**Background**

A regional power utility runs several hundred unstaffed 10 kV switchgear rooms and will buy by tender. It wants a battery-driven wheeled robot that patrols a room, raises a sensor head to each cabinet, reads meters and lamps, finds hot spots and listens for partial discharge. It handles nothing.

**Goals**

- Bring the cameras level with any instrument from 900 to 1,450 mm above the floor, on either side of the aisle. Look up to vents at 2,300 mm and down to the lower doors.
- Travel at 0.8 m/s or more, and stop before an open cable trench.
- Climb 1:12 ramps and cross bevelled sills 10 mm high.
- Patrol for 6 hours on one charge.
- Let one technician change the battery on site with hand tools.

**Constraints**

- Pass a gap 650 mm wide with the head turned any way, turn round in an aisle 1,400 mm wide, and park under a shelf at 1,000 mm.
- Mass 65 kg at most.
- Supply 25.6 V nominal; 450 W at most.
- The existing docks have two sprung contacts, 148 and 181 mm above the floor, which press on the robot's rear and charge it at 6 A.
- Dry, dusty rooms at 5 to 40 °C, with painted concrete floors.
- Emergency stop to ISO 13850. Moving gaps safe for fingers to ISO 13854 (25 mm).
- 150 robots a year, at a factory cost of €14,000 each.
- The maker is a builder of special machines with its own machining, sheet metal, welding, painting and electrical assembly. Suppliers nearby cast, forge, extrude, mould, print, cut gears, form rubber and make circuit boards.

**Design reasoning**

**What the room asks for**

The mass estimate is 50 kg; I calculate with 55 kg. Three cases size the robot: the arm with its links level, a full stop at top speed, and the foot of a ramp. The narrow aisle decides where the wheels go, and the parking shelf decides how the head rises.

**Raising the head without a mast**

A telescopic mast is the obvious rival. Under the 1,000 mm shelf, with about 150 mm for the head and the deck at 224 mm, it has 625 mm to fold into. Cameras at 1,450 mm need it about 1,150 mm long. Two nested sections would then overlap by only 100 mm, so it takes three, with slides open to dust.

A single parallelogram arm of 510 mm, swung from 7 to 70 degrees, lifts only 417 mm and pushes the head 332 mm along the robot. Two such stages, folded over each other, cancel most of that. The lower link leans back from a shoulder 406 mm high, and the upper link comes forward again. The camera axis rises from 774 to 1,646 mm and moves only 53 mm forward. The links fold in the robot's length, over its middle line, so the arm adds nothing to its width.

**One motor for both stages**

A second drive in the elbow would allow free poses, but nobody needs them. It would cost another reducer, motor, brake and encoder, and each kilogram there adds 5 N m at the shoulder. The cost aim settles it: two equal gear sectors in the elbow make the upper link open as the lower one does.

The upper stage asks 27 N m of them, or 450 N at their 60 mm pitch radius. At module 2 and 15 mm width that is about 36 MPa at the tooth root, easy for 42CrMo4. Parallel rods, 102 mm from the main pivots in the lower stage and 90 mm in the upper, keep elbow and head upright.

**The shoulder**

With the links level, the estimated masses of lower stage, elbow, upper stage and head give 9.81 × (4.7 × 0.255 + 2 × 0.51 + 2.4 × 0.765 + 4.2 × 1.02) = 82 N m. A 1.1 N m frameless motor through a 160:1 strain wave reducer gives 1.1 × 160 × 0.72 = 127 N m; the seals leave 122, and I rate it at 120. A planetary box would need three stages for 160:1 and would stand farther out from the column. The reducer's crossed roller bearing carries the arm. A 1.5 N m brake on the rotor, where the 82 N m come to 0.51 N m, holds it when power fails.

The lower beam is milled 6061, 40 × 24 mm with windows. At the first window it sees about 14 MPa, so stiffness governs. The end stop runs inside the hub in a closed groove, where no finger reaches it.

**Wheels that stay on the floor**

With the driven axle 250 mm behind the middle, the raised head would sweep a circle of nearly 1,700 mm. With the axle at mid length the farthest point is 592 mm away, so the robot turns in 1,184 mm. Two castors in front and one behind carry the rest.

Fixed middle wheels would hang 12 mm clear at the foot of a 1:12 ramp. Each wheel therefore sits on a sprung arm with 17.5 mm of travel each way. The spring gives 110 N at the tyre and the drive's own weight about 35 N more. Both arms are pinned to one cross shaft, so the body can't roll on its springs.

Each gear motor gives 5.7 N m at the wheel. The ramp asks 45 N, or 2 N m a wheel. Braking takes 127 N, which needs a friction of 0.44 under the two tyres.

Front laser switches look at the floor about 360 mm ahead of their castors. From 1 m/s the robot needs 50 mm for the delay and 217 mm to brake. Reversing is limited to 0.1 m/s.

**A head that stays put unpowered**

Pan turns 180 degrees each way and tilt 90, so the robot reads both sides of the aisle without turning. Belts would need a brake on each axis. Single-start worms on 40-tooth bronze wheels lock themselves, and small steppers drive them for 2 N m. The pan wheel slips at 4.5 N m when the nose is knocked.

The cameras sit in two pods on a hollow cross shaft, and the discharge detector in the nose. Cables pass through a slip ring in the pan spindle.

**What 150 a year pays for**

Moulds pay only where shells are bulky and visible: head shell, head cover and pod shell, in ABS with 2.5 mm walls and 1 degree of draft. The other plastic covers are printed in PA12, except the flat side panels, which are acrylic. The frame is laser-cut, folded and welded S235. The shell over it is folded 5052, 1.9 mm thick for the most part, which keeps the mass down. Links, column and housings are milled or turned 6061, and where two seats that open to the same side must agree, they are bored in one set-up.

**Power, stop chain and cables**

450 W at 25.6 V is 17.6 A, so the drive rail is laid out for 20 A behind a 25 A fuse. The battery holds 25.6 × 30 = 768 Wh. Two nickel-plated brass strips on the rear wall meet the dock; a diode keeps them dead away from it.

Either contact of the stop button removes drive torque, closes the brakes and opens the main relay. Nothing restarts before a reset. The computer is fanless, and the bearings of shoulder and elbow are sealed against dust.

The 5 mm arm harness runs inside pedestal and links and crosses shoulder, elbow and wrist in short loops.

**Assembly and service**

The frame gets castors, swing arms and springs. The shell drops over it, then the deck with its column. Lift drive, lower link, elbow, upper link and post follow. The head is tried on the bench and goes on with four screws and one plug. Drivers, computer and wheels go in from the sides, behind walls held by six screws each. Power board and battery go in from above.

**Check against the brief**

- Camera height: met, 774 to 1,646 mm. Both sides: met, by 180 degrees of pan each way. Vents and lower doors: met, by 90 degrees of tilt each way; from half an aisle away a vent is 43 degrees up and the foot of a door 48 down.
- Speed: met, 1.0 m/s. Trench: 267 mm needed of about 360 on the level; to be tested. Down a 1:12 ramp only 127 - 45 = 82 N brake it, and 385 mm are needed: missed, so the controller must hold it to 0.8 m/s there, which takes 255 mm.
- Ramp: the wheels use 12 mm of 17.5 mm travel. At its top the floor ahead lies up to 36 mm low where the front switches look, and they trip at 40 mm, so it is to be tested. Sill: to be tested.
- Six hours: 7.7 h at an assumed mean of 100 W; to be tested.
- Battery change: met with a live pack, by four lid screws and a 6.8 kg lift; with a dead one to be tested. The battery passes under the lower rod only with the arm at 28 degrees or more, so the controller first raises it to 37. That takes the cameras to 1,274 mm, so it must be done clear of the shelf, with a charger on the strips if the pack is dead. The brake alone would then keep the arm off the technician's hands, so an 8 mm steel pin from the robot's kit locks it, through the lower beam's hub into the column, 51 mm from the shoulder's axis. Even the lift's peak of 229 N m puts only 4.5 kN on the pin, or 89 MPa in shear.
- Gap: met, 570 mm with the nose sideways. Aisle: met, 1,184 mm. Shelf: met, 867 mm with the pods tilted down, which turns their long backs up.
- Mass: met, 50 kg estimated and 55 at worst; scanner and bumper must fit into the 10 kg left.
- Supply: 25.6 V met; power not shown yet, to be tested. The lift rests while the robot drives, so at rated torque the wheels' 127 W at half efficiency, electronics 49 W and steppers 58 W make 361 W. The wheel brakes come on top, and short torque peaks could exceed 450 W. Each driver is therefore set to draw 10.5 A at most for its motors, or 307 W from a full battery at 29.2 V. With electronics and steppers that makes 414 W and leaves 36 W for the two wheel brakes, whose draw has still to be specified, at 18 W each or less; the lift's brake takes 8 W. The limit slows hard starts.
- Dock: met, strips at 148 and 181 mm.
- Temperature and dust: to be tested.
- ISO 13850: two-contact chain provided; to be tested.
- ISO 13854: missed in two places. With the arm down and the cameras turned right and straight up, a pod's back comes within 186 - 93 - 74 - 9.5 = 9.5 mm of the upper rod, and about 3 mm nearer at the lower end stop, so the post must become 20 mm taller. The gap between the lower rod's eye and the lower link closes to 102 × cos 35° - 44 - 13 = 26.6 mm at full height, but to 24.5 mm at the end stop, 2 degrees further; an offset of 104 mm would leave 26 mm there. With an offset of 90 mm it would close to 17 mm, so the elbow reaches 10 mm farther down, at the price of a bulkier arm. The upper rod stays at 90 mm, as it passes only about 30 mm under the head.
- Cost: not costed; that must be done before release, scanner and bumper included. The single lift drive, folded sheet and only three moulds serve it.

Other weak spots: there is no contact bumper, so the robot relies on lidar and rangers. The protection of people near it is therefore missed. A safety-rated scanner must stop it before it or its head reaches anyone ahead, and a bumper that yields over the stopping distance must guard the rear, both at extra cost. The scanner's place, its field and its link to the stop chain have to be worked out, and so do the bumper's switches and its shape round the strips. Reversing at 0.1 m/s instead of 0.4 cuts the stopping distance from 20 + 35 to 5 + 2 mm, so that the bumper need stand little farther out than the strips; whether the dock's contacts still reach them is to be tested. The model below has neither scanner nor bumper yet; both hold up its release. No spring balances the arm, so the motor and brake carry all of it. With the arm raised, the rear castor keeps only an estimated 75 N. A full stop could lift it, so the controller lets the robot drive only with the arm down; what push the raised head stands has to be tested.

design.py (build123d, millimetres) builds the pieces and their assembly, and ends with product, the parts list, where each made piece names the folder of its shop programs. Its other words: bodies: what moves as one, the first standing still; joins: how the copies of a body hold; joints: a tree, each at 0 in the pose drawn; stops: copies that meet at the end of a range; loops: pins that close a linkage; couples: gears, screws, belts and cables; rolls: how it runs on the floor; springs: their two ends; cables: drawn only; order: each copy with the way it comes from, and how far; show: about six seconds of the product at work; along: threaded on before the wire is fixed; yearly: how many are made in a year; spec: the ratings, loads, sizes and flows of such a product; drives: what moves each axis; tools: tool points with their payload; unit: two parts of one bought reducer or screw. Part 1 of 5:

FILE: design.py
import functools
import math

from build123d import *


# Switchgear room inspection robot. It faces +y. Arm pieces lie in its side view: X forward, Y up, Z to the right.
# Head pieces have X toward the pods' windows, Y to the left and Z up.


def sin(angle):
    return math.sin(math.radians(angle))


def cos(angle):
    return math.cos(math.radians(angle))


def tan(angle):
    return math.tan(math.radians(angle))


def ring(count, diameter, first=0):
    return [(diameter / 2 * cos(first + k * 360 / count), diameter / 2 * sin(first + k * 360 / count)) for k in range(count)]


def on_arc(radius, angles):
    return [(radius * cos(angle), radius * sin(angle)) for angle in angles]


def pairs(*points):
    """Each point and its twin across the middle."""
    return [(side * x, y) for x, y in points for side in (-1, 1)]


def corners(length, width, x=0, y=0):
    return [(x + a * length / 2, y + b * width / 2) for a in (-1, 1) for b in (-1, 1)]


def both_halves(points):
    """An outline that is symmetric about X, from its upper half."""
    return [*points, *[(x, -y, *radius) for x, y, *radius in reversed(points) if y]]


def leaned(ahead, along):
    """A place in the side view, from the shoulder axis, across and along the leaning pedestal."""
    return ahead * cos(LEAN) + along * sin(LEAN), along * cos(LEAN) - ahead * sin(LEAN)


# Stock and shop sizes
THIN, SHEET, PLATE = 1.9, 3.04, 6.35
K_FACTOR = 0.38  # all bends have an inside radius of one thickness
WALL, DRAFT, POST_FLOOR, SEAM_GAP = 2.5, 1, 3, 0.3  # plastic covers
SHUT_OFF = 3  # lean of a moulding's open end, where cavity and core shut on each other
INSIDE_ROUND = 1.3  # half a wall, where the walls of the head's shell meet
LEAD_IN = 0.5
PRESS = 0.01  # interference of bearing rings, and oversize of m6 dowels; bushes are sold with three times as much
PITCH = {3: 0.5, 4: 0.7, 5: 0.8, 6: 1.0, 8: 1.25, 12: 1.75}
CLEAR = {3: 3.4, 4: 4.5, 5: 5.5, 6: 6.6, 8: 9.0}
WIDE = {4: 5.2, 5: 6.2}  # clearance holes between welded pieces
CLINCH_HOLE, CLINCH_BODY = {4: 5.4, 5: 6.4}, {4: 7.9, 5: 8.7}  # self-clinching nuts
DOWEL, DOWEL_SEAT = 6, 5.98  # a dowel is pressed into one of its two holes
SHAFT_DOWEL, SHAFT_DOWEL_SEAT, SMALL_DOWEL, SMALL_DOWEL_SEAT = 5, 4.98, 3, 2.98
DOWEL_DEPTH, DOWEL_FLOAT = 12, 1  # the second dowel of a pair on the arm stands in a slot that points at the first, and is so much longer than wide
DOWEL_SLIP, SHAFT_DOWEL_SLIP, SMALL_DOWEL_SLIP = 6.03, 5.03, 3.03  # the other pairs lie close, and slip into holes from an oversize reamer
PILOT, BOSS, BOSS_DEPTH, WELL = 2.3, 8, 10, 8  # for 2.9 tapping screws in plastic
WELD_GAP = 0.2
PANEL_HOLE, BARREL_HOLE = 22.3, 12.3  # 22 mm controls to IEC 60947-5-1; M12 barrels

# Shell
HALF_LENGTH, HALF_WIDTH, HALF_DECK = 370, 258, 140
CORNER_ANGLE = 30
TOP_Z, DECK_Z, EAVE_Z, HEM_Z, SKIRT_Z = 260, 224, 216, 76, 36
TOP_HALF_LENGTH, SKIRT_HALF_LENGTH = 188, 262
ROOF_RUN = (HALF_LENGTH - TOP_HALF_LENGTH) * cos(CORNER_ANGLE)
ROOF_ANGLE = math.degrees(math.atan2(TOP_Z - EAVE_Z, ROOF_RUN))
LIP_ANGLE = math.degrees(math.atan2(TOP_Z - EAVE_Z, HALF_LENGTH - TOP_HALF_LENGTH))
DECK_END = round(HALF_LENGTH - (DECK_Z - EAVE_Z) / tan(LIP_ANGLE))
DECK_HALF_WIDTH, HATCH_SEAM, SEAM = 136, -197, 0.5
LID_SEAM, TONGUE_X, TONGUE_Y = 20, -54, -102  # the battery lid reaches forward beside the foot, which stands on a tongue of the deck
LEDGE_Z = DECK_Z - PLATE
PANEL_THICK, PANEL_HALF_LENGTH, PANEL_Z, PANEL_CORNER = 3, 289, (43, 207), 44
PANEL_SCREWS = [(0, 198), (0, 52), *pairs((215, 198), (215, 52), (190, 170), (190, 78))]
PANEL_LIMITER, PANEL_PLAY, PANEL_WASHER = (4.4, 7, 4, 11, 1), 0.5, 1.5  # the screws bear on steel; the acrylic floats round it under foam washers
PANEL_GRIP = PANEL_LIMITER[2] + PANEL_LIMITER[4]
EAVE_SCREWS, TIE_SCREW = [(222, 216), (255, 212)], (279, 134)  # they hold a side wall to its gussets; the last goes through the panel too
SIDE_OPENING = (350, 116, 125)  # length, height, middle above the floor
END_SCREWS, EAR_SCREW, RANGERS = pairs((98, 112), (62, 112)), (114, 194), pairs((85, 194))
ANTENNA_AT = (172, 215)
LAMP_AT, POWER_AT, STOP_AT, RESET_AT = (100, -255), (0, -252), (-97, -250), (-97, -222)
SERVICE_AT, SERVICE_SIZE = (50, 135), (90, 110)
SERVICE_SCREWS = [(x, y) for x in (-39, 39) for y in (-49, 0, 49)]
BLOCK_SIZE, BLOCK_Z = (90, 132, 6), 146
BLOCK_SCREWS, STRIP_Z, STRIP_SIZE, STRIP_SCREWS = (198, 131), (181, 148), (64, 14, 11), (-20, 20)
TERMINAL_SLEEVE, LUG_THICK, LUG_REACH = (4.3, 8, 8), 0.8, 9  # each lead is clamped to its strip through metal alone
LIDAR_AT, LIDAR_SEAT, LIDAR_SIZE = (0, 315), 246, 50
LIDAR_SCREWS = [(-20, -20), (20, 20)]
HOOD_TOP, HOOD_SCREWS, LIDAR_CABLE_AT, LIDAR_CABLE_HOLE = 270, pairs((55, 290), (42, 326)), (0, 272), 16
HOOD_FLANGE, HOOD_FLANGE_SCREWS = 3, pairs((22, 210))

# Frame
FRAME_HALF, FLOOR_Z, SHELF_Z, RISER_Y, LIP_DROP = 134, 36, 128, 195, 29
FLOOR_TOP, SHELF_TOP, FRAME_TOP = FLOOR_Z + SHEET, SHELF_Z + SHEET, LEDGE_Z - THIN
SHIM = 0.5  # takes up the scatter between the folded frame and the welded shell
LIP_Y = HALF_LENGTH - THIN - SHIM
FRAME_END, FLANGE_EDGE, WIDE_EDGE, WIDE_FROM, NOTCH_EDGE, NOTCH_FROM = 335, 110, 90, 300, 118, 222
RAIL_HOLES = [(124, y) for y in (-210, -150, -80, 0, 80, 150, 210)] + [(100, -318), (100, 318)]
HATCH_SCREWS = [(x, y) for x, y in pairs(*RAIL_HOLES) if y < HATCH_SEAM]
DECK_SCREWS = [(x, y) for x, y in pairs(*RAIL_HOLES) if y > (TONGUE_Y if x < TONGUE_X else LID_SEAM)]
BATTERY_LID_SCREWS = [place for place in pairs(*RAIL_HOLES) if place not in HATCH_SCREWS + DECK_SCREWS]
BATTERY_AT, BATTERY_SIZE, BATTERY_SOCKETS = (28, -115), (156, 144, 166), [(-45, 146), (-10, 146)]  # it lifts out between the foot and the right rail
TRAY_PLAY, TRAY_LIP, TRAY_WINDOW = 0.5, (90, 32), (120, 108)
FOAM_SIZE, FOAM_X = (24, 120, 14), 55  # the lid squeezes the pads by a quarter
CASE_Z, CASE_FLANGE, CASE_EAR, CASE_ROWS, SOCKET_PITCH = 156, 3, 13, 34, 12  # computer and drivers hang outside the frame, behind the side walls
COMPUTER_SIZE, COMPUTER_SOCKETS, COMPUTER_Y = (160, 104, 58), 13, -193
DRIVER_SIZE, DRIVER_SOCKETS, DRIVER_Y = (64, 104, 33), 5, (-145, -241)  # wheels, lift
PORT_D, PORT_Y, PORT_Z = 30, 311, 178  # cable holes in the frame's walls, at both ends and in the middle
FRAME_CLIP_Y, FRAME_CLIP_Z = (-80, 50), 151  # they keep the arm's harness off the swinging motor
# The drop sensors look out and down, clear of the castors' sweep: those in front through the wall, 365 ahead of their castors,
# and the rear one under the hem, 230 behind its castor. They trip on a floor that is 40 too low, or on no echo.
# With 0.05 s of delay and rated torque the robot stops in 270 from its full 1 m/s, and in 7 from the 0.1 m/s to which reversing is limited.
DROP_ANGLE, DROP_BRACKET, DROP_HOLE = 30, (18, 42, 26), 30  # below level; the bracket's foot, leg and width; up the leg to the sensor
FRONT_DROP_Y, REAR_DROP_AT, DROP_PORT_AT, DROP_PORT_D = 338, (105, -325), (105, -276), 16  # the brackets' bends, and the hole for the rear sensor's lead
DROP_BARREL = (-22, 8)  # tail and nose of a sensor, from the bracket's face
DROP_EYE_Z = round(SHELF_TOP + DROP_HOLE / cos(DROP_ANGLE) - (HALF_LENGTH - THIN / 2 - FRONT_DROP_Y) * tan(DROP_ANGLE))
BOARD_THICK, STANDOFF = 1.6, 25
POWER_BOARD_SIZE, POWER_BOARD_Y, POWER_BOARD_SCREWS = (170, 90), -270, [*corners(160, 80), (0, 0)]
POWER_PLUGS = {"battery": (40, 16), "wheels": (64, 12), "lift": (64, -4), "charger": (40, -29), "wheel signals": (80, 18), "lift signals": (80, 2), "battery data": (16, -40),
               "power": (-6, -28), "stop": (-27, -26), "reset": (-39, -26), "arm": (-52, -40), "data": (-56, -32), "status": (-79, -20), "lamp": (-79, 0), "computer": (-78, 27)}

# Running gear
WHEEL_D, TYRE_WIDTH, TYRE_OUTSIDE, RIM_D = 180, 40, 240, 156
AXLE_Z = WHEEL_D / 2
CASTOR_D, CASTOR_WIDTH, CASTOR_TRAIL, CASTOR_Y = 100, 32, 30, 288
FRONT_CASTOR_X = 95
SWING_X, SWING_THICK, SWING = 178, 15, (-6.5, 6.5)  # degrees: 17.5 mm up over a sill and down at the foot of a ramp
PIVOT_AT, PIVOT_D, PIVOT_BAR = (155, 58), 16, 19.05  # far ahead and low, so that the drive's torque hardly changes the wheels' load
PIVOT_FLANGE, PIVOT_WIDTH, PIVOT_SCREWS = 6, 17, pairs((26.5, 0))  # two-bolt flange bearing
# The left bearing alone locates the pivot pin, between a thrust ring and a spacer, with 0.55 of end play; the right one floats, whatever the frame's width
PIVOT_RING, THRUST_RING, PIVOT_SPACER = (16.2, 20), 2, 23.5  # bore and outside of both, and their lengths
PIVOT_SHOULDER = FRAME_HALF + SHEET - THRUST_RING - 0.1
STOP_PIN_Y, STOP_PIN_D = -58, 12
SPRING_Y, SPRING_Z, SPRING_LENGTH, SPRING_FREE, SPRING_D, SPRING_WIRE, SPRING_COILS = 58, 85, 62, 99, 25, 2.8, 12  # 1.9 N/mm and 145 N at the tyre
SEAT_FLANGE, SEAT_HEIGHT = 2, 8
BRACKET_WIDTH, BRACKET_HEIGHT, BRACKET_SCREWS = 60, 38, pairs((19, 19))
BRACKET_Z = SPRING_Z + SPRING_LENGTH + SEAT_FLANGE
GEAR_MOTOR_PILOT, GEAR_MOTOR_SCREWS, AXLE_D, AXLE_KEY = 40, ring(4, 52, 45), 14, 5  # 60 mm planetary flange
AXLE_KEYWAY = AXLE_D / 2 + 2.3
HUB_X, HUB_LENGTH, HUB_BOSS, HUB_WALL = 196, 28, 34, 5

# Arm
SHOULDER, LINK, ELBOW_GAP = (265, 406), 510, 120
LOWER_ANGLE, UPPER_ANGLE, LIFT_RANGE = 37, 30, (7, 70)
LEAN, ROD_OFFSET, LOWER_ROD_OFFSET = 35, 90, 102  # the lower rod stays 25 from the lower link, ISO 13854
ROD_BACK, ROD_RISE = ROD_OFFSET * sin(LEAN), ROD_OFFSET * cos(LEAN)
LOWER_ROD_BACK, LOWER_ROD_DROP = LOWER_ROD_OFFSET * sin(LEAN), LOWER_ROD_OFFSET * cos(LEAN)
LOWER_ELBOW = (SHOULDER[0] - LINK * cos(LOWER_ANGLE), SHOULDER[1] + LINK * sin(LOWER_ANGLE))
UPPER_ELBOW = (LOWER_ELBOW[0], LOWER_ELBOW[1] + ELBOW_GAP)
WRIST = (UPPER_ELBOW[0] + LINK * cos(UPPER_ANGLE), UPPER_ELBOW[1] + LINK * sin(UPPER_ANGLE))
ROD_X, ROD_SECTION, ROD_EYE, ROD_PIN = 30.5, (19, 9), (26, 11), 8
ROD_PLUGS = [(LINK / 2 + x, 0) for x in (-7, 7)]  # screws close the two threads by which a rod is held in its fixtures
ROD_BUSH, ROD_SHOULDERS, ROD_PLAY = 12, (16, 25), 0.5  # ISO 7379; the end play is 0.05 with every size at its worst
ROD_SINK = ROD_SHOULDERS[0] - ROD_BUSH - ROD_PLAY  # of a rod screw's shoulder, which takes the rod's force off its thread

# Pedestal
FOOT_TOP, FOOT_LEFT, COLUMN_Z = 252, -114, (-57, -37)
COLUMN_X = sum(COLUMN_Z) / 2
FOOT_PLAN = [(FOOT_LEFT, -88), (-102, -100), (-68, -100), (-56, -88), (-56, 20), (COLUMN_Z[1], 45), (COLUMN_Z[1], 178), (FOOT_LEFT, 178)]
COLUMN_SCREWS, COLUMN_DOWELS = (98, 124, 150), (111, 137)
FOOT_SCREWS, HARNESS_AT, HARNESS_HOLE = [(-85, -82), (-95, 50), (-95, 162)], (-85, 112), 30
DRUM_R, DRUM_FACE, DRUM_BACK, DRUM_HEM, DRUM_CHIN = 58, -130, -67, -90, 24
COLUMN_BACK, LEG_FRONT = -72, 8
DRUM_POSTS, LEG_POSTS = [leaned(-54, -78), leaned(-54, -42), leaned(16, -68)], [leaned(-54, -190), leaned(-6, -125)]
CAP_R, CAP_BOSS_R, CAP_BOSS_AT, CAP_FACE = 47, 32, -54, -138
CAP_SCREWS = [*ring(6, 81, -LEAN), leaned(0, -76)]
DRUM_SEAM = (-5, 2, 1)  # place along the pedestal, width, depth
# The lift's stop is shut inside the joint: a block on the column runs in a closed groove of the hub, between two buffers
STOP_BLOCK_AT, STOP_BLOCK_HALF = 72, 28  # degrees about the shoulder
STOP_BLOCK_R, STOP_BLOCK_WIDTH, STOP_BLOCK_THICK, STOP_BLOCK_SINK, STOP_BLOCK_PLAY = 49, 11, 20, 4.5, 0.5
STOP_BLOCK_SCREWS, STOP_BLOCK_DOWELS = (-18, 18), (-9, 9)  # degrees from its middle, between the reducer's screws
BUFFER_D, BUFFER_LENGTH, OVERRUN = 13, 10, 2  # the buffers meet the block 2 degrees outside the range
BUFFER_ANGLES = [STOP_BLOCK_AT + limit + way * (STOP_BLOCK_HALF + OVERRUN + math.degrees(math.asin(BUFFER_D / 2 / STOP_BLOCK_R))) for limit, way in zip(LIFT_RANGE, (-1, 1))]

# Lift drive: size 25 strain wave unit, frameless motor, brake and encoder
LIFT_RATIO = 160
REDUCER_FLANGE, REDUCER_PILOT, REDUCER_SPIGOT, OUTPUT_D = 107, 86, 67, 63
REDUCER_Z, OUTPUT_Z = (-60, -50), -23
REDUCER_SCREWS, OUTPUT_SCREWS = ring(10, 96), ring(8, 42, 22.5)
MOTOR_CASE_D, MOTOR_CASE_END, MOTOR_FLANGE, END_PLATE_FACE = 87, -106, 5, -111
STATOR_D, WINDING_D, STATOR_Z, ROTOR_D, ROTOR_BORE, ROTOR_Z = 76, 70, (-103, -80), 46, 30, (-99, -85)
ROTOR_BEARING, ROTOR_BEARING_Z, END_FLOAT = (15, 24, 5), (-82.5, -108.5), 0.2  # 6802
BEARING_BOSS, WINDING_ROOM, ROTOR_COLLAR = 36, (WINDING_D + 3, STATOR_Z[1] + 1.5), (33, 1.5)  # the front bearing lies inside the winding
SHAFT_SEAL, SEAL_Z, SEAL_TRACK, SEAL_TRACK_Z = (15, 24, 5), -76, 14.95, -77  # DIN 3760; its track is ground, and the bearing passes over it
O_RING, O_RING_GROOVE = (REDUCER_SPIGOT, 1.5), (71, 1.15)  # squeezed by 23%, in a groove that it fills to 77%
END_PLATE_SCREWS, BRAKE_SCREWS, ENCODER_SCREWS = ring(4, (STATOR_D + MOTOR_CASE_D) / 2, 10), ring(3, 63, 90), ring(2, 28)
BRAKE_D, BRAKE_FACE, ENCODER_FACE, ENCODER_BACK = 71, -125, -131, -135
MOTOR_LEAD_Z, LEAD_NOTCH, LEAD_NOTCH_R = -102, 8, 37  # the leads leave the rear winding by a notch that is open at the housing's mouth
ROTOR_END, MAGNET_Z, HOLDER_STEM = -119.5, -130, (4, 6)  # the steel ends at the brake's hub; brass carries the magnet out beyond the brake
GENERATOR_D, GENERATOR_Z, GENERATOR_SEAT = 57.5, (-70, -48), -52.5
INPUT_D, INPUT_KEY, INPUT_KEY_Z, BRAKE_SEAT, BRAKE_FLAT = 11, (4, 12), -62, 10, 4

# Lower stage
HUB_R, BEAM_HEIGHT, BEAM_HALF, FORK_HALF = 38, 40, 12, 30
PADS, PAD_LENGTH, PAD_SCREW_Y = (-225, -405), 44, 12
BEAM_WINDOWS = [(-88, 40), (-137, 46), (-315, 110)]  # middle, length
HUB_FLOOR, HUB_FACE = -3, OUTPUT_Z - 3
SKIRT_EDGE, SKIRT_WALL, SKIRT_BORE, SKIRT_MOUTH = COLUMN_Z[1] + 1, 2, REDUCER_PILOT + 2, 52  # the hub is as round as the drum, and its skirt runs 1 from the column
HUB_FLAT, HUB_CORNER = 39, 24  # its flat stays 25 from the lower rod, ISO 13854
LOCK_R, LOCK_AT, LOCK_HOLE, LOCK_DEPTH = 51, -12, 8.5, 10  # an 8 mm pin from the kit locks hub and column at LOWER_ANGLE while the battery is changed; degrees on the hub
INDEX_PIN, INDEX_SEAT, INDEX_ANGLE, INDEX_Z = (3, 20), 8, 22, -18  # the encoder's zero is set with a gauge on it
INDEX_MOUTH = Plane((0, 0, INDEX_Z), z_dir=(cos(INDEX_ANGLE), sin(INDEX_ANGLE), 0)).offset(DRUM_R)
COVER_MIDDLE, COVER_LENGTH, COVER_HEIGHT, COVER_CORNER, CHEEK_INSET = -354, 400, 88, 32, 0.5
COVER_ROWS = [(FORK_HALF + PLATE, 0, 0), (43, 0, 0), (50, 3, 7), (55.5, 8, 18), (58, 14, 30)]  # place across, drawn in at the sides and at the ends
COVER_CABLE = (22, 43)  # up and across
COVER_SCREWS, COVER_TAB = (-200, -340, -480), 10
COVER_HOOKS, HOOK_WIDTH, HOOK_Y, HOOK_STEM, HOOK_LIP = (-200, -440), 16, 30, 3, 4.5
CLIP_HEIGHT = COVER_CABLE[1] - FORK_HALF - PLATE

# Elbow
ELBOW_HALF, LID_Z, ELBOW_STEP, ELBOW_SKIN = 24, -15, 8, 3.4
ELBOW_FRONT = [(67, 58, 8), (6, 100, 30), (-40, 146, 8)]  # corner and its radius
ELBOW_BACK = [(-68, 146, 12), (-104, 92, 40), (-56, 0, 60)]
GEAR_ROOM = [(46, 0), (62.5, 22), (62.5, 55), (4, 95), (-22, 98), (-50, 116), (-72, 88), (-72, 55), (-62, 25), (-40, 0)]
ELBOW_POCKET, ELBOW_POCKET_DEPTH = [(43, 0), (60, 23), (60, 53), (29, 74), (29, 31), (-29, 31), (-29, 99), (-49, 112), (-69, 87), (-69, 55), (-59, 26), (-37, 0)], 5.5
ELBOW_AXES = [(0, -ELBOW_GAP / 2), (0, ELBOW_GAP / 2)]
ELBOW_ROD_Y, ELBOW_LOWER_ROD_Y = ELBOW_GAP / 2 + ROD_RISE, ELBOW_GAP / 2 + LOWER_ROD_DROP
LID_SCREWS, LID_DOWELS = both_halves([(58, 0), (-24, 112), (-85, 92), (-51, 0)]), both_halves([(-68, 114)])
ELBOW_COVER_EDGE = [(-60, 131), (-40, 85), (-25, 30), (-25, -30), (-44, -85), (-70, -118), (-70, -131)]
ELBOW_COVER_SCREW_Y = 67
ELBOW_BEARING, SHAFT_SCREW_CIRCLE, SHAFT_DOWEL_CIRCLE, FORK_PLAY = (30, 42, 7), 19, 20, 0.04  # 6806
SECTOR_MODULE, SECTOR_TEETH, SECTOR_GAPS, SECTOR_HUB, SECTOR_WIDTH, SECTOR_BORE = 2, 60, 16, 27, 15, 32
SECTOR_KEY, SECTOR_KEYWAY, BACKLASH = (6, 14), SECTOR_BORE / 2 + 2.8, 0.1  # DIN 6885
LOWER_SECTOR_TURN, UPPER_SECTOR_TURN = 90, -93  # a tooth of one stands in a gap of the other

# Upper stage
UPPER_HALF_HEIGHT, UPPER_HALF, PRONG_HALF, FORK_END, TAPER_END, CROTCH = 18, 25, 46, 96, 178, 85
WRIST_R, WRIST_SLOT, WRIST_TAPER, WRIST_CROTCH, WRIST_PIN = 14, 15.1, 455, 470, 10
WRIST_SCREW_Z = 19.5
WRIST_JOURNAL = WRIST_PIN - 0.02  # f7: the pin runs in its pressed ISO 3547 bushes, and slips into the fork, where the set screws hold it
WRIST_RECESS = (16, 1.5)
FORK_RECESS, SIDE_RECESS = (17, 64, 30, 6), (320, 230, 22, 3)  # middle, length, height, depth
FORK_SLOT, SIDE_SLOTS = (32, 24, 12), [(350, 50, 10), (265, 100, 10)]  # right through
FORK_DOWEL, PULL_THREAD = 20, (3, 6)  # length; the thread in its outer end, by which it is drawn to take the link off
CHANNEL_FLOOR, TRIM_SCREWS = -13, (130, 250, 370)
TRIM_X, TRIM_TOP, TRIM_SLOT = (8, 455), 33, (402, 6)
POST_HALF, POST_TOP, PAN_BACK, POST_R = 14, 108, 15, 17
COLLAR_HALF, COLLAR_THICK = 24, 10
SPINDLE_SCREWS, SPINDLE_DOWELS = corners(28, 38), pairs((16, 0))  # from below: the head comes off whole
HARNESS_PLUG, HARNESS_JOINT = (10, 23), 83  # in the post's cable way
POST_CLIP_BASE, POST_CLIP_AT = 10, (-34, 43)  # a tie in the mouth of the cable way keeps the wrist loop's pull off the plug and the slip ring's leads

# Head: heights from the tilt axis
HEAD_RISE, PAN_TURN, TILT_AHEAD = 186, 47, 18
NOSE, HEAD_FRONT, HEAD_BOTTOM, HEAD_HALF = -280, 58, -69, 65
HEAD_ROWS = [(NOSE, 42, -26, 8, 22, 65), (-200, 48, -41, 10, 20, 67), (-120, 64, -56, 13, 18, 70), (-60, HEAD_HALF, HEAD_BOTTOM, 13, 20, 73),
             (0, HEAD_HALF, HEAD_BOTTOM, 13, 22, 68), (38, HEAD_HALF, HEAD_BOTTOM, 13, 22, 53), (HEAD_FRONT, 51, HEAD_BOTTOM, 13, 22, 33)]  # x, half width, underside, its bevel, shoulder, crown
NOSE_LIP = 2  # the nose's rim stands so far ahead of its plate at the seam, and leans back from there
HEAD_SEAM = [(HEAD_FRONT + 5, 26), (-34, 26), (-115, -39), (NOSE - 5, -14)]
HEAD_FLOOR, HEAD_CHIN = HEAD_BOTTOM + WALL, 13  # the underside's bevel runs on across the front
LENS_Z, LENS_D, DETECTOR_D = 20, 48, 42
HEAD_POSTS = both_halves([(-86, 42, 48), (-222, 29, 43)])
NOSE_SCREWS, NOSE_FOOT_Z, DETECTOR_SCREW_X = both_halves([(-266, 24)]), -17, -268
HEAD_BOARD_SIZE, HEAD_BOARD_AT, HEAD_BOARD_SCREWS = (110, 66), (-152, 0, -28.5), corners(102, 58)
HEAD_PLUGS = {"slip ring": (48, 0), "pan": (34, -28), "tilt": (34, 28), "pan home": (16, -28), "tilt home": (16, 28), "zoom": (-6, 28), "thermal": (-6, -28), "lamp": (-26, -28), "detector": (-48, 0)}
NECK_D, POD_IN, POD_SEAM, POD_MIDDLE, POD_FACE, BEZEL = 36, 80, 103, 127, 37, 8
NECK_COLLAR = (50, 66.5, 68.5)  # diameter, from, to
POD_CENTRE, POD_REAR, POD_FRONT, POD_HALF_HEIGHT = -13, 80, 110, 60
POD_ROWS = [(POD_IN, 32), (84, 18), (92, 6), (POD_SEAM, 0), (147, 1.2), (160, 5.5), (169, 17), (173, 36)]  # place across, drawn in all round
POD_POST_Y, POD_PAD = 155, (44, 5)
GATE_RELIEF = (8, 0.7)  # in the rim of a pod, under the scar of its shell's gate: width and depth
POD_POSTS, CAMERA_SCREWS, HUB_SCREWS = [(-70, 0), (-16, 40), (-16, -40)], both_halves([(-43, 10)]), ring(4, 28, 45)
CAMERA_WINDOW, THERMAL_WINDOW, POD_LAMP, GLASS = 60, (42, -14), (24, 28), 2  # diameter, height

# Pan and tilt gear
WORM_MODULE, WORM_PITCH_D, WHEEL_TEETH, WORM_CENTRES = 1, 16, 40, 28.05
WORM_LEAD = math.pi * WORM_MODULE
WORM_HELIX = math.degrees(math.atan(WORM_MODULE / WORM_PITCH_D))
WORM_START, WORM_THREAD, WORM_ROOT_WIDTH = -16.5, (-9, 27), 0.7
WORM_CHAMFER = 2.5  # to below the root, so that the thread ends in no feather
COUPLING_X, COUPLING_D, COUPLING_SCREW_X = (-25.5, -9.5), 16, (-22, -13)
STEPPER_SHAFT, STEPPER_FLAT = (5, 15), 2
WHEEL_FACE, WHEEL_HUB, WHEEL_NOSE = 10, (30, 8), (23.5, 6)  # diameter, length
PAN_WORM_Y, TILT_WORM_Y, WORM_Z = -WORM_CENTRES, 31, -WORM_CENTRES
HEAD_BEARING, WORM_BEARING = (20, 32, 7), (6, 13, 5)  # 6804, 686
WAVE_FITTED, PRELOAD_GAP = 1, 0.1  # the wave washer between the wheel and the upper bearing
PAN_BEARING_TOP = WORM_Z - WHEEL_FACE / 2 - WHEEL_NOSE[1] - WAVE_FITTED
PAN_SPACER = PAN_BEARING_TOP - HEAD_FLOOR - 2 * HEAD_BEARING[2]
CLUTCH_D, CLUTCH_Z = 18, (-34, -22)  # the pan wheel slips on a tolerance ring when the nose is knocked
SPINDLE_FOOT, SPINDLE_SHOULDER, SPINDLE_TOP = POST_TOP - HEAD_RISE, WORM_Z + WHEEL_FACE / 2 + WHEEL_HUB[1], -9.5
SPINDLE_FLANGE, SPINDLE_BORE, SPINDLE_THREAD, SPINDLE_FLAT, CAPSULE_SCREW_Z = (62, 8), 11.5, (16, 1, 3.9), 7.4, -19
PAN_VANE_R, TILT_VANE_R, TILT_VANE_Y, VANE_HUB, VANE_THICK = 20, 18, -28, (26, 7), 2
VANE_SCREW_Y = TILT_VANE_Y - (VANE_THICK + VANE_HUB[1]) / 2
SENSOR_SLOT, SENSOR_REACH, SENSOR_FOOT, SENSOR_SCREWS = 9, 4, 3, both_halves([(-6, 9)])  # the slot's middle from the foot, and how far a vane dips into it
CHEEK_SENSOR_SCREWS = [(y, TILT_VANE_R - SENSOR_REACH - x) for x, y in SENSOR_SCREWS]
CHEEK_PAD, CHEEK_TOP, WORM_RELIEF, TILT_PIN_R = 3, 25, (14, 2), 16  # the pin in the tilt wheel meets the pad at 95 degrees
RETAINER_SCREWS = [place for y, way in ((PAN_WORM_Y, 1), (TILT_WORM_Y, -1)) for place in ((y + 11 * way, WORM_Z), (y, WORM_Z - 11))]
SHAFT_FLAT, SHAFT_BORE, SLIP_RING_D, SLIP_RING_LENGTH = 9, 12, 12.5, 20
CABLE_WINDOW = (-13, 20, 11)  # in the cross shaft: middle, length, width; it looks up while the pods are level, and so never down
GUIDE_R, GUIDE_HALF, GUIDE_THROAT, GUIDE_FLARE, GUIDE_SCREW = 13, 7.5, (17, 8), 3, (12.5, 11)  # its screw: above the shaft's axis, and along it
LEAD_CLIP_AT, LEAD_CLIP_ANGLE, LEAD_CLIP_TOP = (-26, CABLE_WINDOW[0] - CLIP_HEIGHT, 27), 30, 37  # the pods' leads are tied here, and run 92 free to the guide
PLATE_TOP, PLATE_HALF, HEAD_WALL = -56, 49, 8
MOTOR_WALL_X, MOTOR_WALL_TOP, STEADY_WALL_X, STEADY_WALL_TOP, TILT_CHEEK_Y = -34, -5, 34, -16, 40
STEPPER_SIZE, STEPPER_LENGTH, STEPPER_PILOT, STEPPER_SCREWS = 42, 34, 22, corners(31, 31)  # NEMA 17
WALL_SCREWS = {"motor": both_halves([(MOTOR_WALL_X + HEAD_WALL / 2, 31.5)]), "steady": both_halves([(STEADY_WALL_X + HEAD_WALL / 2, 14)]),
               "cheek": both_halves([(TILT_AHEAD - 13, 44), (TILT_AHEAD + 13, 44)])}
WALL_DOWELS = {"motor": both_halves([(MOTOR_WALL_X + HEAD_WALL / 2, 23)]), "steady": both_halves([(STEADY_WALL_X + HEAD_WALL / 2, 23)]),
               "cheek": both_halves([(TILT_AHEAD - 6, 44), (TILT_AHEAD + 6, 44)])}
ARM_SCREWS = both_halves([(MOTOR_WALL_X + HEAD_WALL / 2, 5)])
SHELL_SCREWS, HUB_SCREW_Y = both_halves([(-28, 43), (-14, 44), (TILT_AHEAD, 44), (37, 34)]), 72
SHELL_LIMITER, SMALL_WASHER = (3.2, 5, WALL, 8, 0.5), (3.2, 7, 0.5)  # they keep the screws' force off the shell and spread it on the sensors

UP, DOWN, RIGHT, LEFT, AHEAD, BACK = (0, 0, 1), (0, 0, -1), (1, 0, 0), (-1, 0, 0), (0, 1, 0), (0, -1, 0)
CUT = Mode.SUBTRACT
ON_BASE = (Align.CENTER, Align.CENTER, Align.MIN)


# Features that many pieces share


def outline(points, radius=0):
    """A closed outline; a point may name the radius of its own corner."""
    with BuildSketch() as sketch:
        with BuildLine():
            Polyline(*[p[:2] for p in points], close=True)
        make_face()
        for point in points:
            if corner := point[2] if len(point) > 2 else radius:
                fillet(sketch.vertices().sort_by_distance((*point[:2], 0))[0], corner)
    return sketch.sketch


def raised(sketch, z0, z1, mode=Mode.ADD, plane=Plane.XY):
    extrude(plane.offset(z0) * sketch, amount=z1 - z0, dir=plane.z_dir, mode=mode)


def turned(*profile, mode=Mode.ADD):
    """A round body about Z from (diameter, z) points; a third number is a chamfer at that corner."""
    points = [Vector(p[0] / 2, 0, p[1]) for p in profile]
    cut = []
    for k, (point, given) in enumerate(zip(points, profile)):
        near = (points[k - 1], points[(k + 1) % len(points)])
        cut += [point + (other - point).normalized() * given[2] for other in near] if len(given) > 2 else [point]
    revolve(Face(Wire.make_polygon(cut)), Axis.Z, mode=mode)


def at(points, z):
    return [(x, y, z) for x, y in points]


def lowered(places, by):
    return [(x, y, z - by) for x, y, z in places]


def rods(places, diameter, length, way=UP):
    return [Solid.make_cylinder(diameter / 2, length, Plane(place, z_dir=way)) for place in places]


def drafted(places, diameter, length, way=UP):
    """Posts or core pins of a moulding, which widen from their tips."""
    return [Solid.make_cone(diameter / 2, diameter / 2 + length * tan(DRAFT), length, Plane(place, z_dir=way)) for place in places]


def bosses(places, way=UP, depth=50):
    """For tapping screws in a moulding: cored so deep, or down to the wall that they stand on."""
    return [post.cut(pin) for post, pin in zip(drafted(places, 6, 50, way), rods(places, PILOT, depth, way))]


def clipped(solids, body):
    return [piece for solid in solids for piece in solid.intersect(body).solids()]


def drill(places, diameter, depth, way=DOWN):
    add(rods(places, diameter, depth, way), mode=CUT)


def tap(places, size, depth, way=DOWN):
    """Blind threads, with their core holes two pitches deeper."""
    drill(places, size, depth, way)
    drill(places, round(size - PITCH[size] + 0.01, 1), depth + 2 * PITCH[size], way)


def seat(places, diameter, depth, way=DOWN):
    """A bore that fits, with its lead-in."""
    drill(places, diameter, depth, way)
    add([Solid.make_cone(diameter / 2 + LEAD_IN, diameter / 2, LEAD_IN, Plane(place, z_dir=way)) for place in places], mode=CUT)


def dowel_slot(place, size, heading=0):
    """It holds a dowel across its heading only, so that two dowels go in whatever their distance."""
    with BuildSketch() as slot:
        with Locations(place):
            SlotCenterToCenter(DOWEL_FLOAT, size, rotation=heading)
    return slot.sketch


def rod_socket(place, way=DOWN):
    """For a shoulder screw: its shoulder fits the first stretch, its thread follows."""
    drill([place], ROD_PIN, ROD_SINK, way)
    tap([place], 6, ROD_SINK + 13, way)


def allowance(angle, thick):
    return math.radians(abs(angle)) * (1 + K_FACTOR) * thick


def setback(angle, thick):
    """How much shorter a leg is in the flat, up to the middle of the bend, than to the outside corner."""
    return 2 * thick * tan(abs(angle) / 2) - allowance(angle, thick) / 2


def folded(blank, thick, chains):
    """A blank with its flanges bent. A chain lists parallel bends from the base outward: (point, heading of the flange, angle)."""
    def strip(frame, start, end):
        return frame * Face(Wire.make_polygon([(start, -999), (end, -999), (end, 999), (start, 999)]))

    flat = base = blank.face()
    solids = []
    for chain in chains:
        frames = [Location((*point, 0), (0, 0, heading)) for point, heading, _ in chain]
        halves = [allowance(angle, thick) / 2 for *_, angle in chain]
        base = base.cut(strip(frames[0], -halves[0], 999))
        place = Location()
        for k, (frame, half, (*_, angle)) in enumerate(zip(frames, halves, chain)):
            centre = 2 * thick if angle > 0 else -thick
            for zone in flat.intersect(strip(frame, -half, half)).faces():
                span = (frame.inverse() * zone).bounding_box()
                section = Face(Wire.make_polygon([(-half, span.min.Y, 0), (-half, span.max.Y, 0), (-half, span.max.Y, thick), (-half, span.min.Y, thick)]))
                solids.append(place * frame * Solid.revolve(section, abs(angle), Axis((-half, 0, centre), (0, -angle, 0))))
            place = place * frame * Pos(-half, 0, centre) * Rot(0, -angle, 0) * Pos(-half, 0, -centre) * frame.inverse()
            end = (frame.inverse() * frames[k + 1]).position.X - halves[k + 1] if k + 1 < len(chain) else 999
            solids += [place * Solid.extrude(face, (0, 0, thick)) for face in flat.intersect(strip(frame, half, end)).faces()]
    return Solid.extrude(base.face(), (0, 0, thick)).fuse(*solids).clean()


def even(rows, count):
    """Rows at even steps, on curves that pass through the given ones and never overshoot them."""
    steps = [math.hypot(b[0] - a[0], max(abs(v - u) for u, v in zip(a[1:], b[1:]))) for a, b in zip(rows, rows[1:])]
    rates = [[(v - u) / h for u, v in zip(a, b)] for a, b, h in zip(rows, rows[1:], steps)]
    slopes = [rates[0], *([2 * p * q / (p + q) if p * q > 0 else 0 for p, q in zip(a, b)] for a, b in zip(rates, rates[1:])), rates[-1]]
    out = []
    for i in range(count):
        s, k = i * sum(steps) / (count - 1), 0
        while k < len(steps) - 1 and s > steps[k]:
            s, k = s - steps[k], k + 1
        t, h = s / steps[k], steps[k]
        out.append([(1 + 2 * t) * (1 - t) ** 2 * a + t * (1 - t) ** 2 * h * p + t * t * (3 - 2 * t) * b + t * t * (t - 1) * h * q
                    for a, b, p, q in zip(rows[k], rows[k + 1], slopes[k], slopes[k + 1])])
    return out


def tooth_gap(module, teeth, turn):
    """The gap of a 20 degree involute gear, about the line at that angle."""
    pitch, base = module * teeth / 2, module * teeth / 2 * cos(20)

    def flank(radius, side):
        pressure = math.acos(min(base / radius, 1))
        half = (math.pi * module + BACKLASH) / (4 * pitch) + math.tan(pressure) - pressure - tan(20) + math.radians(20)
        return Vector(radius * cos(turn + side * math.degrees(half)), radius * sin(turn + side * math.degrees(half)))

    left, right = ([flank(pitch + k * module, side) for k in (-1.25, 0, 1.2)] for side in (1, -1))
    return Face(Wire([Edge.make_three_point_arc(*left), Edge.make_line(left[2], right[2]), Edge.make_three_point_arc(*right[::-1]), Edge.make_line(right[0], left[0])]))


def tangent(centre, radius, point, side):
    """Where a line from the point touches the circle; side 1 or -1 chooses the one."""
    reach = Vector(point) - Vector(centre)
    angle = math.degrees(math.atan2(reach.Y, reach.X) + side * math.acos(radius / reach.length))
    return centre[0] + radius * cos(angle), centre[1] + radius * sin(angle)


# Frame and running gear


def frame_floor_flat():
    """The tub: floor with its lightening windows, two risers, two castor shelves and their lips"""
    back = setback(90, SHEET)
    riser = RISER_Y - back
    shelf = riser + SHELF_TOP - FLOOR_Z - 2 * back
    lip = shelf + LIP_Y - RISER_Y + SHEET - 2 * back
    end = lip + LIP_DROP - back
    shift = shelf - back - RISER_Y + SHEET
    with BuildSketch() as blank:
        Rectangle(2 * FRAME_HALF, 2 * end)
        with Locations((0, -end), (0, end)):
            RectangleRounded(30, 2 * (end - lip + 18), 4, mode=CUT)
        with Locations((0, -CASTOR_Y - shift), *pairs((FRONT_CASTOR_X, CASTOR_Y + shift))):
            Circle(BARREL_HOLE / 2, mode=CUT)
        with Locations((DROP_PORT_AT[0], DROP_PORT_AT[1] - shift)):
            Circle(DROP_PORT_D / 2, mode=CUT)
        for place, window in ((BATTERY_AT, TRAY_WINDOW), ((-88, BATTERY_AT[1]), (50, TRAY_WINDOW[1])), ((0, 108), (212, 130)), ((-42, 0), (56, 44)), ((42, 0), (56, 44))):
            with Locations(place):
                RectangleRounded(*window, 10, mode=CUT)
    chains = [[((0, way * y), way * 90, angle) for y, angle in ((riser, 90), (shelf, -90), (lip, -90))] for way in (1, -1)]
    return blank.sketch, SHEET, chains


def make_frame_floor():
    shelf = SHELF_TOP - FLOOR_Z
    with BuildPart() as part:
        add(folded(*frame_floor_flat()))
        drill(at([(x, POWER_BOARD_Y + y) for x, y in POWER_BOARD_SCREWS], shelf), 4.2, SHEET)
        for way in (1, -1):
            drill([(x, way * LIP_Y, z - FLOOR_Z) for x, z in END_SCREWS], CLINCH_HOLE[4], SHEET, (0, -way, 0))
    return part.part


def tray_flat():
    """Welded on the floor; the battery stands between its four lips"""
    back, (width, height) = setback(90, THIN), TRAY_LIP
    x, y = (side / 2 + TRAY_PLAY + THIN - back for side in BATTERY_SIZE[:2])
    with BuildSketch() as blank:
        RectangleRounded(2 * x - allowance(90, THIN) - 2, 2 * y - allowance(90, THIN) - 2, 6)
        RectangleRounded(2 * (x + height - back), width, 6)
        RectangleRounded(width, 2 * (y + height - back), 6)
        RectangleRounded(*TRAY_WINDOW, 10, mode=CUT)
    return blank.sketch, THIN, [[((x * cos(heading), y * sin(heading)), heading, 90)] for heading in (0, 180, 90, 270)]


def make_tray():
    with BuildPart() as part:
        add(folded(*tray_flat()))
    return part.part


def sensor_bracket_flat():
    """Welded on a castor shelf, or under it; its leg aims a drop sensor"""
    (foot, leg, width), angle = DROP_BRACKET, 90 - DROP_ANGLE
    back = setback(angle, THIN)
    with BuildSketch() as blank:
        add(outline(both_halves([(-foot, width / 2), (leg - 2 * back, width / 2)]), 4))
        with Locations((DROP_HOLE - 2 * back, 0)):
            Circle(BARREL_HOLE / 2, mode=CUT)
    return blank.sketch, THIN, [[((-back, 0), 0, angle)]]


def make_sensor_bracket():
    with BuildPart() as part:
        add(folded(*sensor_bracket_flat()))
    return part.part


def rail(bend, shift):
    """One half of the flange that carries the deck, in the flat; shift less a place across the robot gives its place there."""
    return [(FRAME_END, bend), (FRAME_END, shift - WIDE_EDGE, 3), (WIDE_FROM, shift - WIDE_EDGE, 3), (WIDE_FROM - 28, shift - NOTCH_EDGE, 3),
            (NOTCH_FROM + 8, shift - NOTCH_EDGE, 3), (NOTCH_FROM, shift - FLANGE_EDGE, 3)]


def mirrored(points):
    """An outline that is symmetric about Y, from its right half."""
    return [*points, *[(-p[0], *p[1:]) for p in reversed(points)]]


def case_screws(size, y=0, z=0):
    """In the flanges of the computer or a driver."""
    return corners(size[0] + CASE_EAR - 1, CASE_ROWS, y, z)


def frame_wall_flat():
    """Side of the frame, with the window in which the wheel motor swings and an ear for each end wall; one piece serves both sides"""
    back, (ear_x, ear_z) = setback(90, SHEET), EAR_SCREW
    bend, ear = FRAME_TOP - back, LIP_Y - back
    tip = ear - back + FRAME_HALF + SHEET - ear_x + 10
    with BuildSketch() as blank:
        add(outline(mirrored([(RISER_Y, FLOOR_Z, 3), (RISER_Y, SHELF_Z), (FRAME_END, SHELF_Z), (FRAME_END, ear_z - 11, 3), (tip, ear_z - 11, 3), (tip, ear_z + 10, 3),
                              *rail(ear_z + 10, bend - back + FRAME_HALF + SHEET)])))
        with Locations((0, AXLE_Z + 1)):
            RectangleRounded(76, 100, 30, mode=CUT)
        for places, diameter in ((pairs((STOP_PIN_Y, AXLE_Z)), CLEAR[8]), (pairs(PIVOT_AT), PIVOT_BAR + 2), ([(0, PORT_Z), *pairs((PORT_Y, PORT_Z))], PORT_D)):
            with Locations(places):
                Circle(diameter / 2, mode=CUT)
        for y, z, height in zip(DRIVER_Y, (141, 169), (106, 50)):
            with Locations(pairs((y, z))):
                RectangleRounded(54, height, 12, mode=CUT)
    return blank.sketch, SHEET, [[((0, bend), 90, 90)], [((ear, 0), 0, 90)], [((-ear, 0), 180, 90)]]


def make_frame_wall():
    with BuildPart() as part:
        add(folded(*frame_wall_flat()))
        drill([(y, FRAME_TOP, FRAME_HALF + SHEET - x) for x, y in RAIL_HOLES], CLINCH_HOLE[5], SHEET, BACK)
        drill(at(pairs(*[(SPRING_Y + y, BRACKET_Z + z) for y, z in BRACKET_SCREWS], *[(PIVOT_AT[0] + y, PIVOT_AT[1]) for y, _ in PIVOT_SCREWS]), 0), CLINCH_HOLE[5], SHEET, UP)
        drill(at(pairs(*[place for y in DRIVER_Y for place in case_screws(DRIVER_SIZE, y, CASE_Z)]), 0), CLINCH_HOLE[4], SHEET, UP)
        for way in (1, -1):
            drill([(way * LIP_Y, EAR_SCREW[1], FRAME_HALF + SHEET - EAR_SCREW[0])], CLINCH_HOLE[4], SHEET, (-way, 0, 0))
    return part.part


def make_pivot_pin():
    """Right across the frame; both swing arms are pinned to it, so the body can't roll on its springs"""
    end, journal = SWING_X + SWING_THICK, PIVOT_D - 0.04
    half = [(0, end), (journal, end, LEAD_IN), (journal, PIVOT_SHOULDER), (PIVOT_BAR, PIVOT_SHOULDER)]
    with BuildPart() as part:
        turned(*both_halves(half))
        drill([(PIVOT_D / 2, 0, side * (end - SWING_THICK / 2)) for side in (1, -1)], DOWEL, PIVOT_D, LEFT)
    return part.part


def make_stop_pin():
    """Ends a swing arm's travel both ways"""
    arm = SWING_X - FRAME_HALF - SHEET
    with BuildPart() as part:
        turned((0, 0), (24, 0, LEAD_IN), (24, 22), (STOP_PIN_D, arm - 2), (STOP_PIN_D, arm + SWING_THICK, 1), (0, arm + SWING_THICK))
        tap([(0, 0, 0)], 8, 16, UP)
    return part.part


def make_swing_arm():
    """Carries a wheel motor; the axle is its origin"""
    x, y, ledge, boss = PIVOT_AT[0], PIVOT_AT[1] - AXLE_Z, SPRING_Z - SEAT_FLANGE - AXLE_Z, 17
    reach, slot = Vector(STOP_PIN_Y - x, -y), STOP_PIN_D + 0.8
    sweep = SWING[1] - math.degrees(0.3 / reach.length)
    with BuildPart() as part:
        raised(outline([(x + boss, y + boss, 8), (x - boss, y + boss, 30), (SPRING_Y + 18, ledge, 20), (38, ledge, 5), (38, 40, 30), (STOP_PIN_Y - 16, 40, 12),
                        (STOP_PIN_Y - 20, -40, 12), (30, -40, 60), (x - boss, y - boss, 30), (x + boss, y - boss, 8)]), 0, SWING_THICK)
        for z, way in ((0, UP), (SWING_THICK, DOWN)):
            seat([(0, 0, z)], GEAR_MOTOR_PILOT, SWING_THICK / 2, way)
            seat([(x, y, z)], PIVOT_D, SWING_THICK / 2, way)
        drill(at(GEAR_MOTOR_SCREWS, SWING_THICK), CLEAR[5], SWING_THICK)
        with BuildSketch():
            SlotArc(Edge.make_three_point_arc(*[Vector(x, y) + reach.rotate(Axis.Z, angle) for angle in (-sweep, 0, sweep)]), slot)
        extrude(amount=SWING_THICK, mode=CUT)
        tap([(SPRING_Y, ledge, SWING_THICK / 2)], 6, 14, BACK)
        drill([(x, y + boss, SWING_THICK / 2)], DOWEL_SEAT, 2 * boss, BACK)
    return part.part


def make_spring_seat():
    """Centres one end of a wheel spring"""
    spigot = SPRING_D - 2 * SPRING_WIRE - 0.6
    with BuildPart() as part:
        turned((CLEAR[6], 0), (SPRING_D - 0.5, 0), (SPRING_D - 0.5, SEAT_FLANGE), (spigot, SEAT_FLANGE), (spigot, SEAT_HEIGHT, 1.5), (CLEAR[6], SEAT_HEIGHT))
    return part.part


def spring_bracket_flat():
    """Upper seat of a wheel spring"""
    back = setback(90, SHEET)
    spring = SWING_X + SWING_THICK / 2 - FRAME_HALF - SHEET
    with BuildSketch() as blank:
        add(outline([(x, y * BRACKET_WIDTH / 2) for x, y in ((2 * back - BRACKET_HEIGHT, -1), (spring + 12, -1), (spring + 12, 1), (2 * back - BRACKET_HEIGHT, 1))], 4))
        with Locations((spring, 0)):
            Circle(CLEAR[6] / 2, mode=CUT)
        with Locations([(2 * back - z, y) for y, z in BRACKET_SCREWS]):
            Circle(CLEAR[5] / 2, mode=CUT)
    return blank.sketch, SHEET, [[((back, 0), 180, 90)]]


def make_spring_bracket():
    with BuildPart() as part:
        add(folded(*spring_bracket_flat()))
    return part.part


def make_wheel_spring():
    with BuildPart() as part:
        turned((SPRING_D - 2 * SPRING_WIRE, 0), (SPRING_D, 0), (SPRING_D, SPRING_LENGTH), (SPRING_D - 2 * SPRING_WIRE, SPRING_LENGTH))
    return part.part

def make_wheel_hub():
    outer = TYRE_OUTSIDE - HUB_X
    inner, inside, web = outer - TYRE_WIDTH, RIM_D - 2 * HUB_WALL, HUB_LENGTH - HUB_WALL
    with BuildPart() as part:
        turned((AXLE_D, 0, LEAD_IN), (HUB_BOSS, 0, LEAD_IN), (HUB_BOSS, web), (inside, web), (inside, inner), (RIM_D, inner, 1),
               (RIM_D, outer, 1), (inside, outer, 1), (inside - 12, HUB_LENGTH), (AXLE_D, HUB_LENGTH, LEAD_IN))
        with BuildSketch():
            Rectangle(AXLE_KEYWAY, AXLE_KEY, align=(Align.MIN, Align.CENTER))  # DIN 6885 keyway
        extrude(amount=HUB_LENGTH, mode=CUT)
        drill(at(GEAR_MOTOR_SCREWS, HUB_LENGTH), 10, HUB_WALL)  # a key reaches the motor's screws
    return part.part


def bare_board(size, screws):
    with BuildPart() as part:
        with BuildSketch():
            RectangleRounded(*size, 3)
            with Locations(screws):
                Circle(1.6, mode=CUT)
        extrude(amount=BOARD_THICK)
    return part.part


def make_power_board():
    """Fuses, both stop relays, precharge, charge diode, 12 V converter and the arm's plug"""
    return bare_board(POWER_BOARD_SIZE, POWER_BOARD_SCREWS)


# Shell


def roof_frame():
    """On the right side housing's rear slope, at the foot of its antenna."""
    way = Vector(sin(CORNER_ANGLE), -cos(CORNER_ANGLE), 0)
    run = (Vector(ANTENNA_AT[0] - HALF_DECK, TOP_HALF_LENGTH - ANTENNA_AT[1], 0)).dot(way)
    return Plane((ANTENNA_AT[0], -ANTENNA_AT[1], TOP_Z - run * tan(ROOF_ANGLE)), z_dir=way * sin(ROOF_ANGLE) + Vector(0, 0, cos(ROOF_ANGLE)))


def side_housing_flat():
    """Top, two slopes and two corner walls in one strip; the underside of its top is z = 0."""
    angles = (ROOF_ANGLE, 90 - ROOF_ANGLE)
    backs, halves = [setback(a, THIN) for a in angles], [allowance(a, THIN) / 2 for a in angles]
    first = -backs[0]
    second = first + ROOF_RUN / cos(ROOF_ANGLE) - backs[0] - backs[1]
    end = second + EAVE_Z - HEM_Z - backs[1]

    def flat(out, x, run):
        """The point that lies so far out in the flat, and at x on the robot when it is run beyond the top."""
        along = (x - HALF_DECK - run * sin(CORNER_ANGLE)) / cos(CORNER_ANGLE)
        return HALF_DECK + out * sin(CORNER_ANGLE) + along * cos(CORNER_ANGLE), TOP_HALF_LENGTH + out * cos(CORNER_ANGLE) - along * sin(CORNER_ANGLE)

    top, slope, eave = first - halves[0], (halves[0] - backs[0]) * cos(ROOF_ANGLE), ROOF_RUN - (halves[1] + backs[1]) * cos(ROOF_ANGLE)
    stations = [first - halves[0], first + halves[0], second - halves[1], second + halves[1], end]
    lean, side = THIN * sin(ROOF_ANGLE), HALF_WIDTH - SHEET - WELD_GAP
    inner = [flat(s, HALF_DECK, run) for s, run in zip(stations, (top, top, eave - lean, eave - lean, eave - lean))]
    inner[3:] = [inner[3], flat(stations[3] + 2, HALF_DECK, ROOF_RUN - THIN), flat(end, HALF_DECK, ROOF_RUN - THIN)]
    inner[2:2] = [flat(stations[1] + 1, HALF_DECK, slope + 1 - lean)]
    outer = [flat(s, side, run) for s, run in zip(stations, (slope + 2, slope + 2, ROOF_RUN, ROOF_RUN, ROOF_RUN))]
    outer[2:2] = [flat(stations[1] + 3, side, slope + 3), flat(stations[2] - 3, side, eave - 3 * cos(ROOF_ANGLE))]
    outer[:0] = [flat(top - 3, side, top - 3)]
    with BuildSketch() as blank:
        add(outline([*both_halves(inner + outer[::-1])]))
    chains = [[((x, way * y), way * (90 - CORNER_ANGLE), -angle) for (x, y), angle in zip((flat(first, 200, first), flat(second, 200, ROOF_RUN)), angles)] for way in (1, -1)]
    return blank.sketch, THIN, chains


def side_housing(way):
    antenna = roof_frame()
    origin, normal = antenna.origin - Vector(0, 0, TOP_Z - THIN), antenna.z_dir
    with BuildPart() as part:
        add(folded(*side_housing_flat()))
        drill([(origin.X, way * origin.Y, origin.Z)], BARREL_HOLE, THIN, (-normal.X, -way * normal.Y, -normal.Z))
    return part.part


def make_right_housing():
    return side_housing(1)


def make_left_housing():
    return side_housing(-1)


def side_wall_flat():
    """It comes off with its panel by six screws, and lays wheel, motor and electrics bare."""
    drawn_in = (HALF_WIDTH - SHEET - HALF_DECK) * tan(CORNER_ANGLE)
    end = HALF_LENGTH - drawn_in
    with BuildSketch() as blank:
        add(outline(mirrored([(SKIRT_HALF_LENGTH, SKIRT_Z), (end, HEM_Z), (end, EAVE_Z), (TOP_HALF_LENGTH - drawn_in, TOP_Z)]), 3))
        with Locations((0, SIDE_OPENING[2])):
            RectangleRounded(*SIDE_OPENING[:2], 25, mode=CUT)
        with Locations(pairs(*EAVE_SCREWS, TIE_SCREW)):
            Circle(WIDE[4] / 2, mode=CUT)
    return blank.sketch, SHEET, []


def make_side_wall():
    with BuildPart() as part:
        extrude(side_wall_flat()[0], amount=SHEET, dir=UP)
        drill(at(PANEL_SCREWS, SHEET), CLINCH_HOLE[4], SHEET)
    return part.part


def gusset_flat():
    """Welded under the roof and against the corner wall of a side housing"""
    drawn_in = (HALF_WIDTH - SHEET - HALF_DECK) * tan(CORNER_ANGLE)
    start, end, (y, z) = EAVE_SCREWS[0][0] - 12, HALF_LENGTH - drawn_in - THIN * cos(CORNER_ANGLE), TIE_SCREW
    roof = [(along, TOP_Z - THIN / cos(ROOF_ANGLE) - (along + drawn_in - TOP_HALF_LENGTH) * tan(LIP_ANGLE)) for along in (start, end)]
    with BuildSketch() as blank:
        add(outline([(start, 205), *roof, (end, z - 30), (y - 11, z - 10), (y - 11, 185, 10), (y - 34, 205, 10)], 3))
    return blank.sketch, SHEET, []


def make_gusset():
    with BuildPart() as part:
        extrude(gusset_flat()[0], amount=SHEET, dir=UP)
        drill(at([*EAVE_SCREWS, TIE_SCREW], SHEET), CLINCH_HOLE[4], SHEET)
    return part.part


def side_panel_flat():
    low, high = PANEL_Z
    with BuildSketch() as blank:
        add(outline(mirrored([(PANEL_HALF_LENGTH - PANEL_CORNER + 8, low), (PANEL_HALF_LENGTH, low + PANEL_CORNER - 8), (PANEL_HALF_LENGTH, high - PANEL_CORNER), (PANEL_HALF_LENGTH - PANEL_CORNER, high)]), 20))
        with Locations(PANEL_SCREWS + pairs(TIE_SCREW)):
            Circle(PANEL_LIMITER[1] / 2 + PANEL_PLAY, mode=CUT)
    return blank.sketch, PANEL_THICK, []


def make_side_panel():
    with BuildPart() as part:
        extrude(side_panel_flat()[0], amount=PANEL_THICK, dir=UP)
    return part.part


def inner_wall_flat():
    """The ledge under the deck, and the wall that rises beside it; y = 0 is the wall's face toward the side housing."""
    back = setback(90, THIN)
    rise = [2 * back + FRAME_TOP - z for z in (TOP_Z - (FRAME_END - TOP_HALF_LENGTH) * tan(LIP_ANGLE), TOP_Z)]
    with BuildSketch() as blank:
        add(outline(mirrored([(TOP_HALF_LENGTH, rise[1]), (FRAME_END, rise[0]), *rail(back + 8, HALF_DECK)])))
        with Locations([(y, HALF_DECK - x) for x, y in RAIL_HOLES]):
            Circle(WIDE[5] / 2, mode=CUT)
    return blank.sketch, THIN, [[((0, back), -90, 90)]]


def make_inner_wall():
    with BuildPart() as part:
        add(folded(*inner_wall_flat()))
    return part.part


def end_wall_flat(rear):
    """Upright wall and sloping lip; z = 0 is its outer face."""
    angle = 90 - LIP_ANGLE
    bend = EAVE_Z - setback(angle, THIN)
    with BuildSketch() as blank:
        add(outline(mirrored([(HALF_DECK, HEM_Z), (HALF_DECK, bend - setback(angle, THIN) + (HALF_LENGTH - DECK_END - SEAM) / cos(LIP_ANGLE))])))
        with Locations(END_SCREWS + pairs(EAR_SCREW)):
            Circle(WIDE[4] / 2, mode=CUT)
        with Locations(RANGERS):
            Circle(BARREL_HOLE / 2, mode=CUT)
        if rear:
            with Locations([(0, z) for z in BLOCK_SCREWS]):
                Circle(CLEAR[8] / 2, mode=CUT)
            with Locations((0, sum(STRIP_Z) / 2)):
                RectangleRounded(60, 47, 4, mode=CUT)
        else:
            with Locations(pairs((FRONT_CASTOR_X, DROP_EYE_Z))):  # the drop sensors look out here
                Circle(BARREL_HOLE / 2, mode=CUT)
    return blank.sketch, THIN, [[((0, bend), 90, angle)]]


def make_front_wall():
    with BuildPart() as part:
        add(folded(*end_wall_flat(False)))
    return part.part


def make_rear_wall():
    with BuildPart() as part:
        add(folded(*end_wall_flat(True)))
    return part.part


def contact_block_flat():
    with BuildSketch() as blank:
        RectangleRounded(*BLOCK_SIZE[:2], 4)
        with Locations([(0, z - BLOCK_Z) for z in BLOCK_SCREWS]):
            Circle(11.3 / 2, mode=CUT)
        with Locations([(x, z - BLOCK_Z) for z in STRIP_Z for x in STRIP_SCREWS]):
            Circle(CLEAR[4] / 2, mode=CUT)
        with Locations([(0, z - BLOCK_Z) for z in STRIP_Z]):
            Circle(TERMINAL_SLEEVE[1] / 2 + 0.2, mode=CUT)
    return blank.sketch, BLOCK_SIZE[2], []


def make_contact_block():
    with BuildPart() as part:
        extrude(contact_block_flat()[0], amount=BLOCK_SIZE[2], dir=UP)
    return part.part
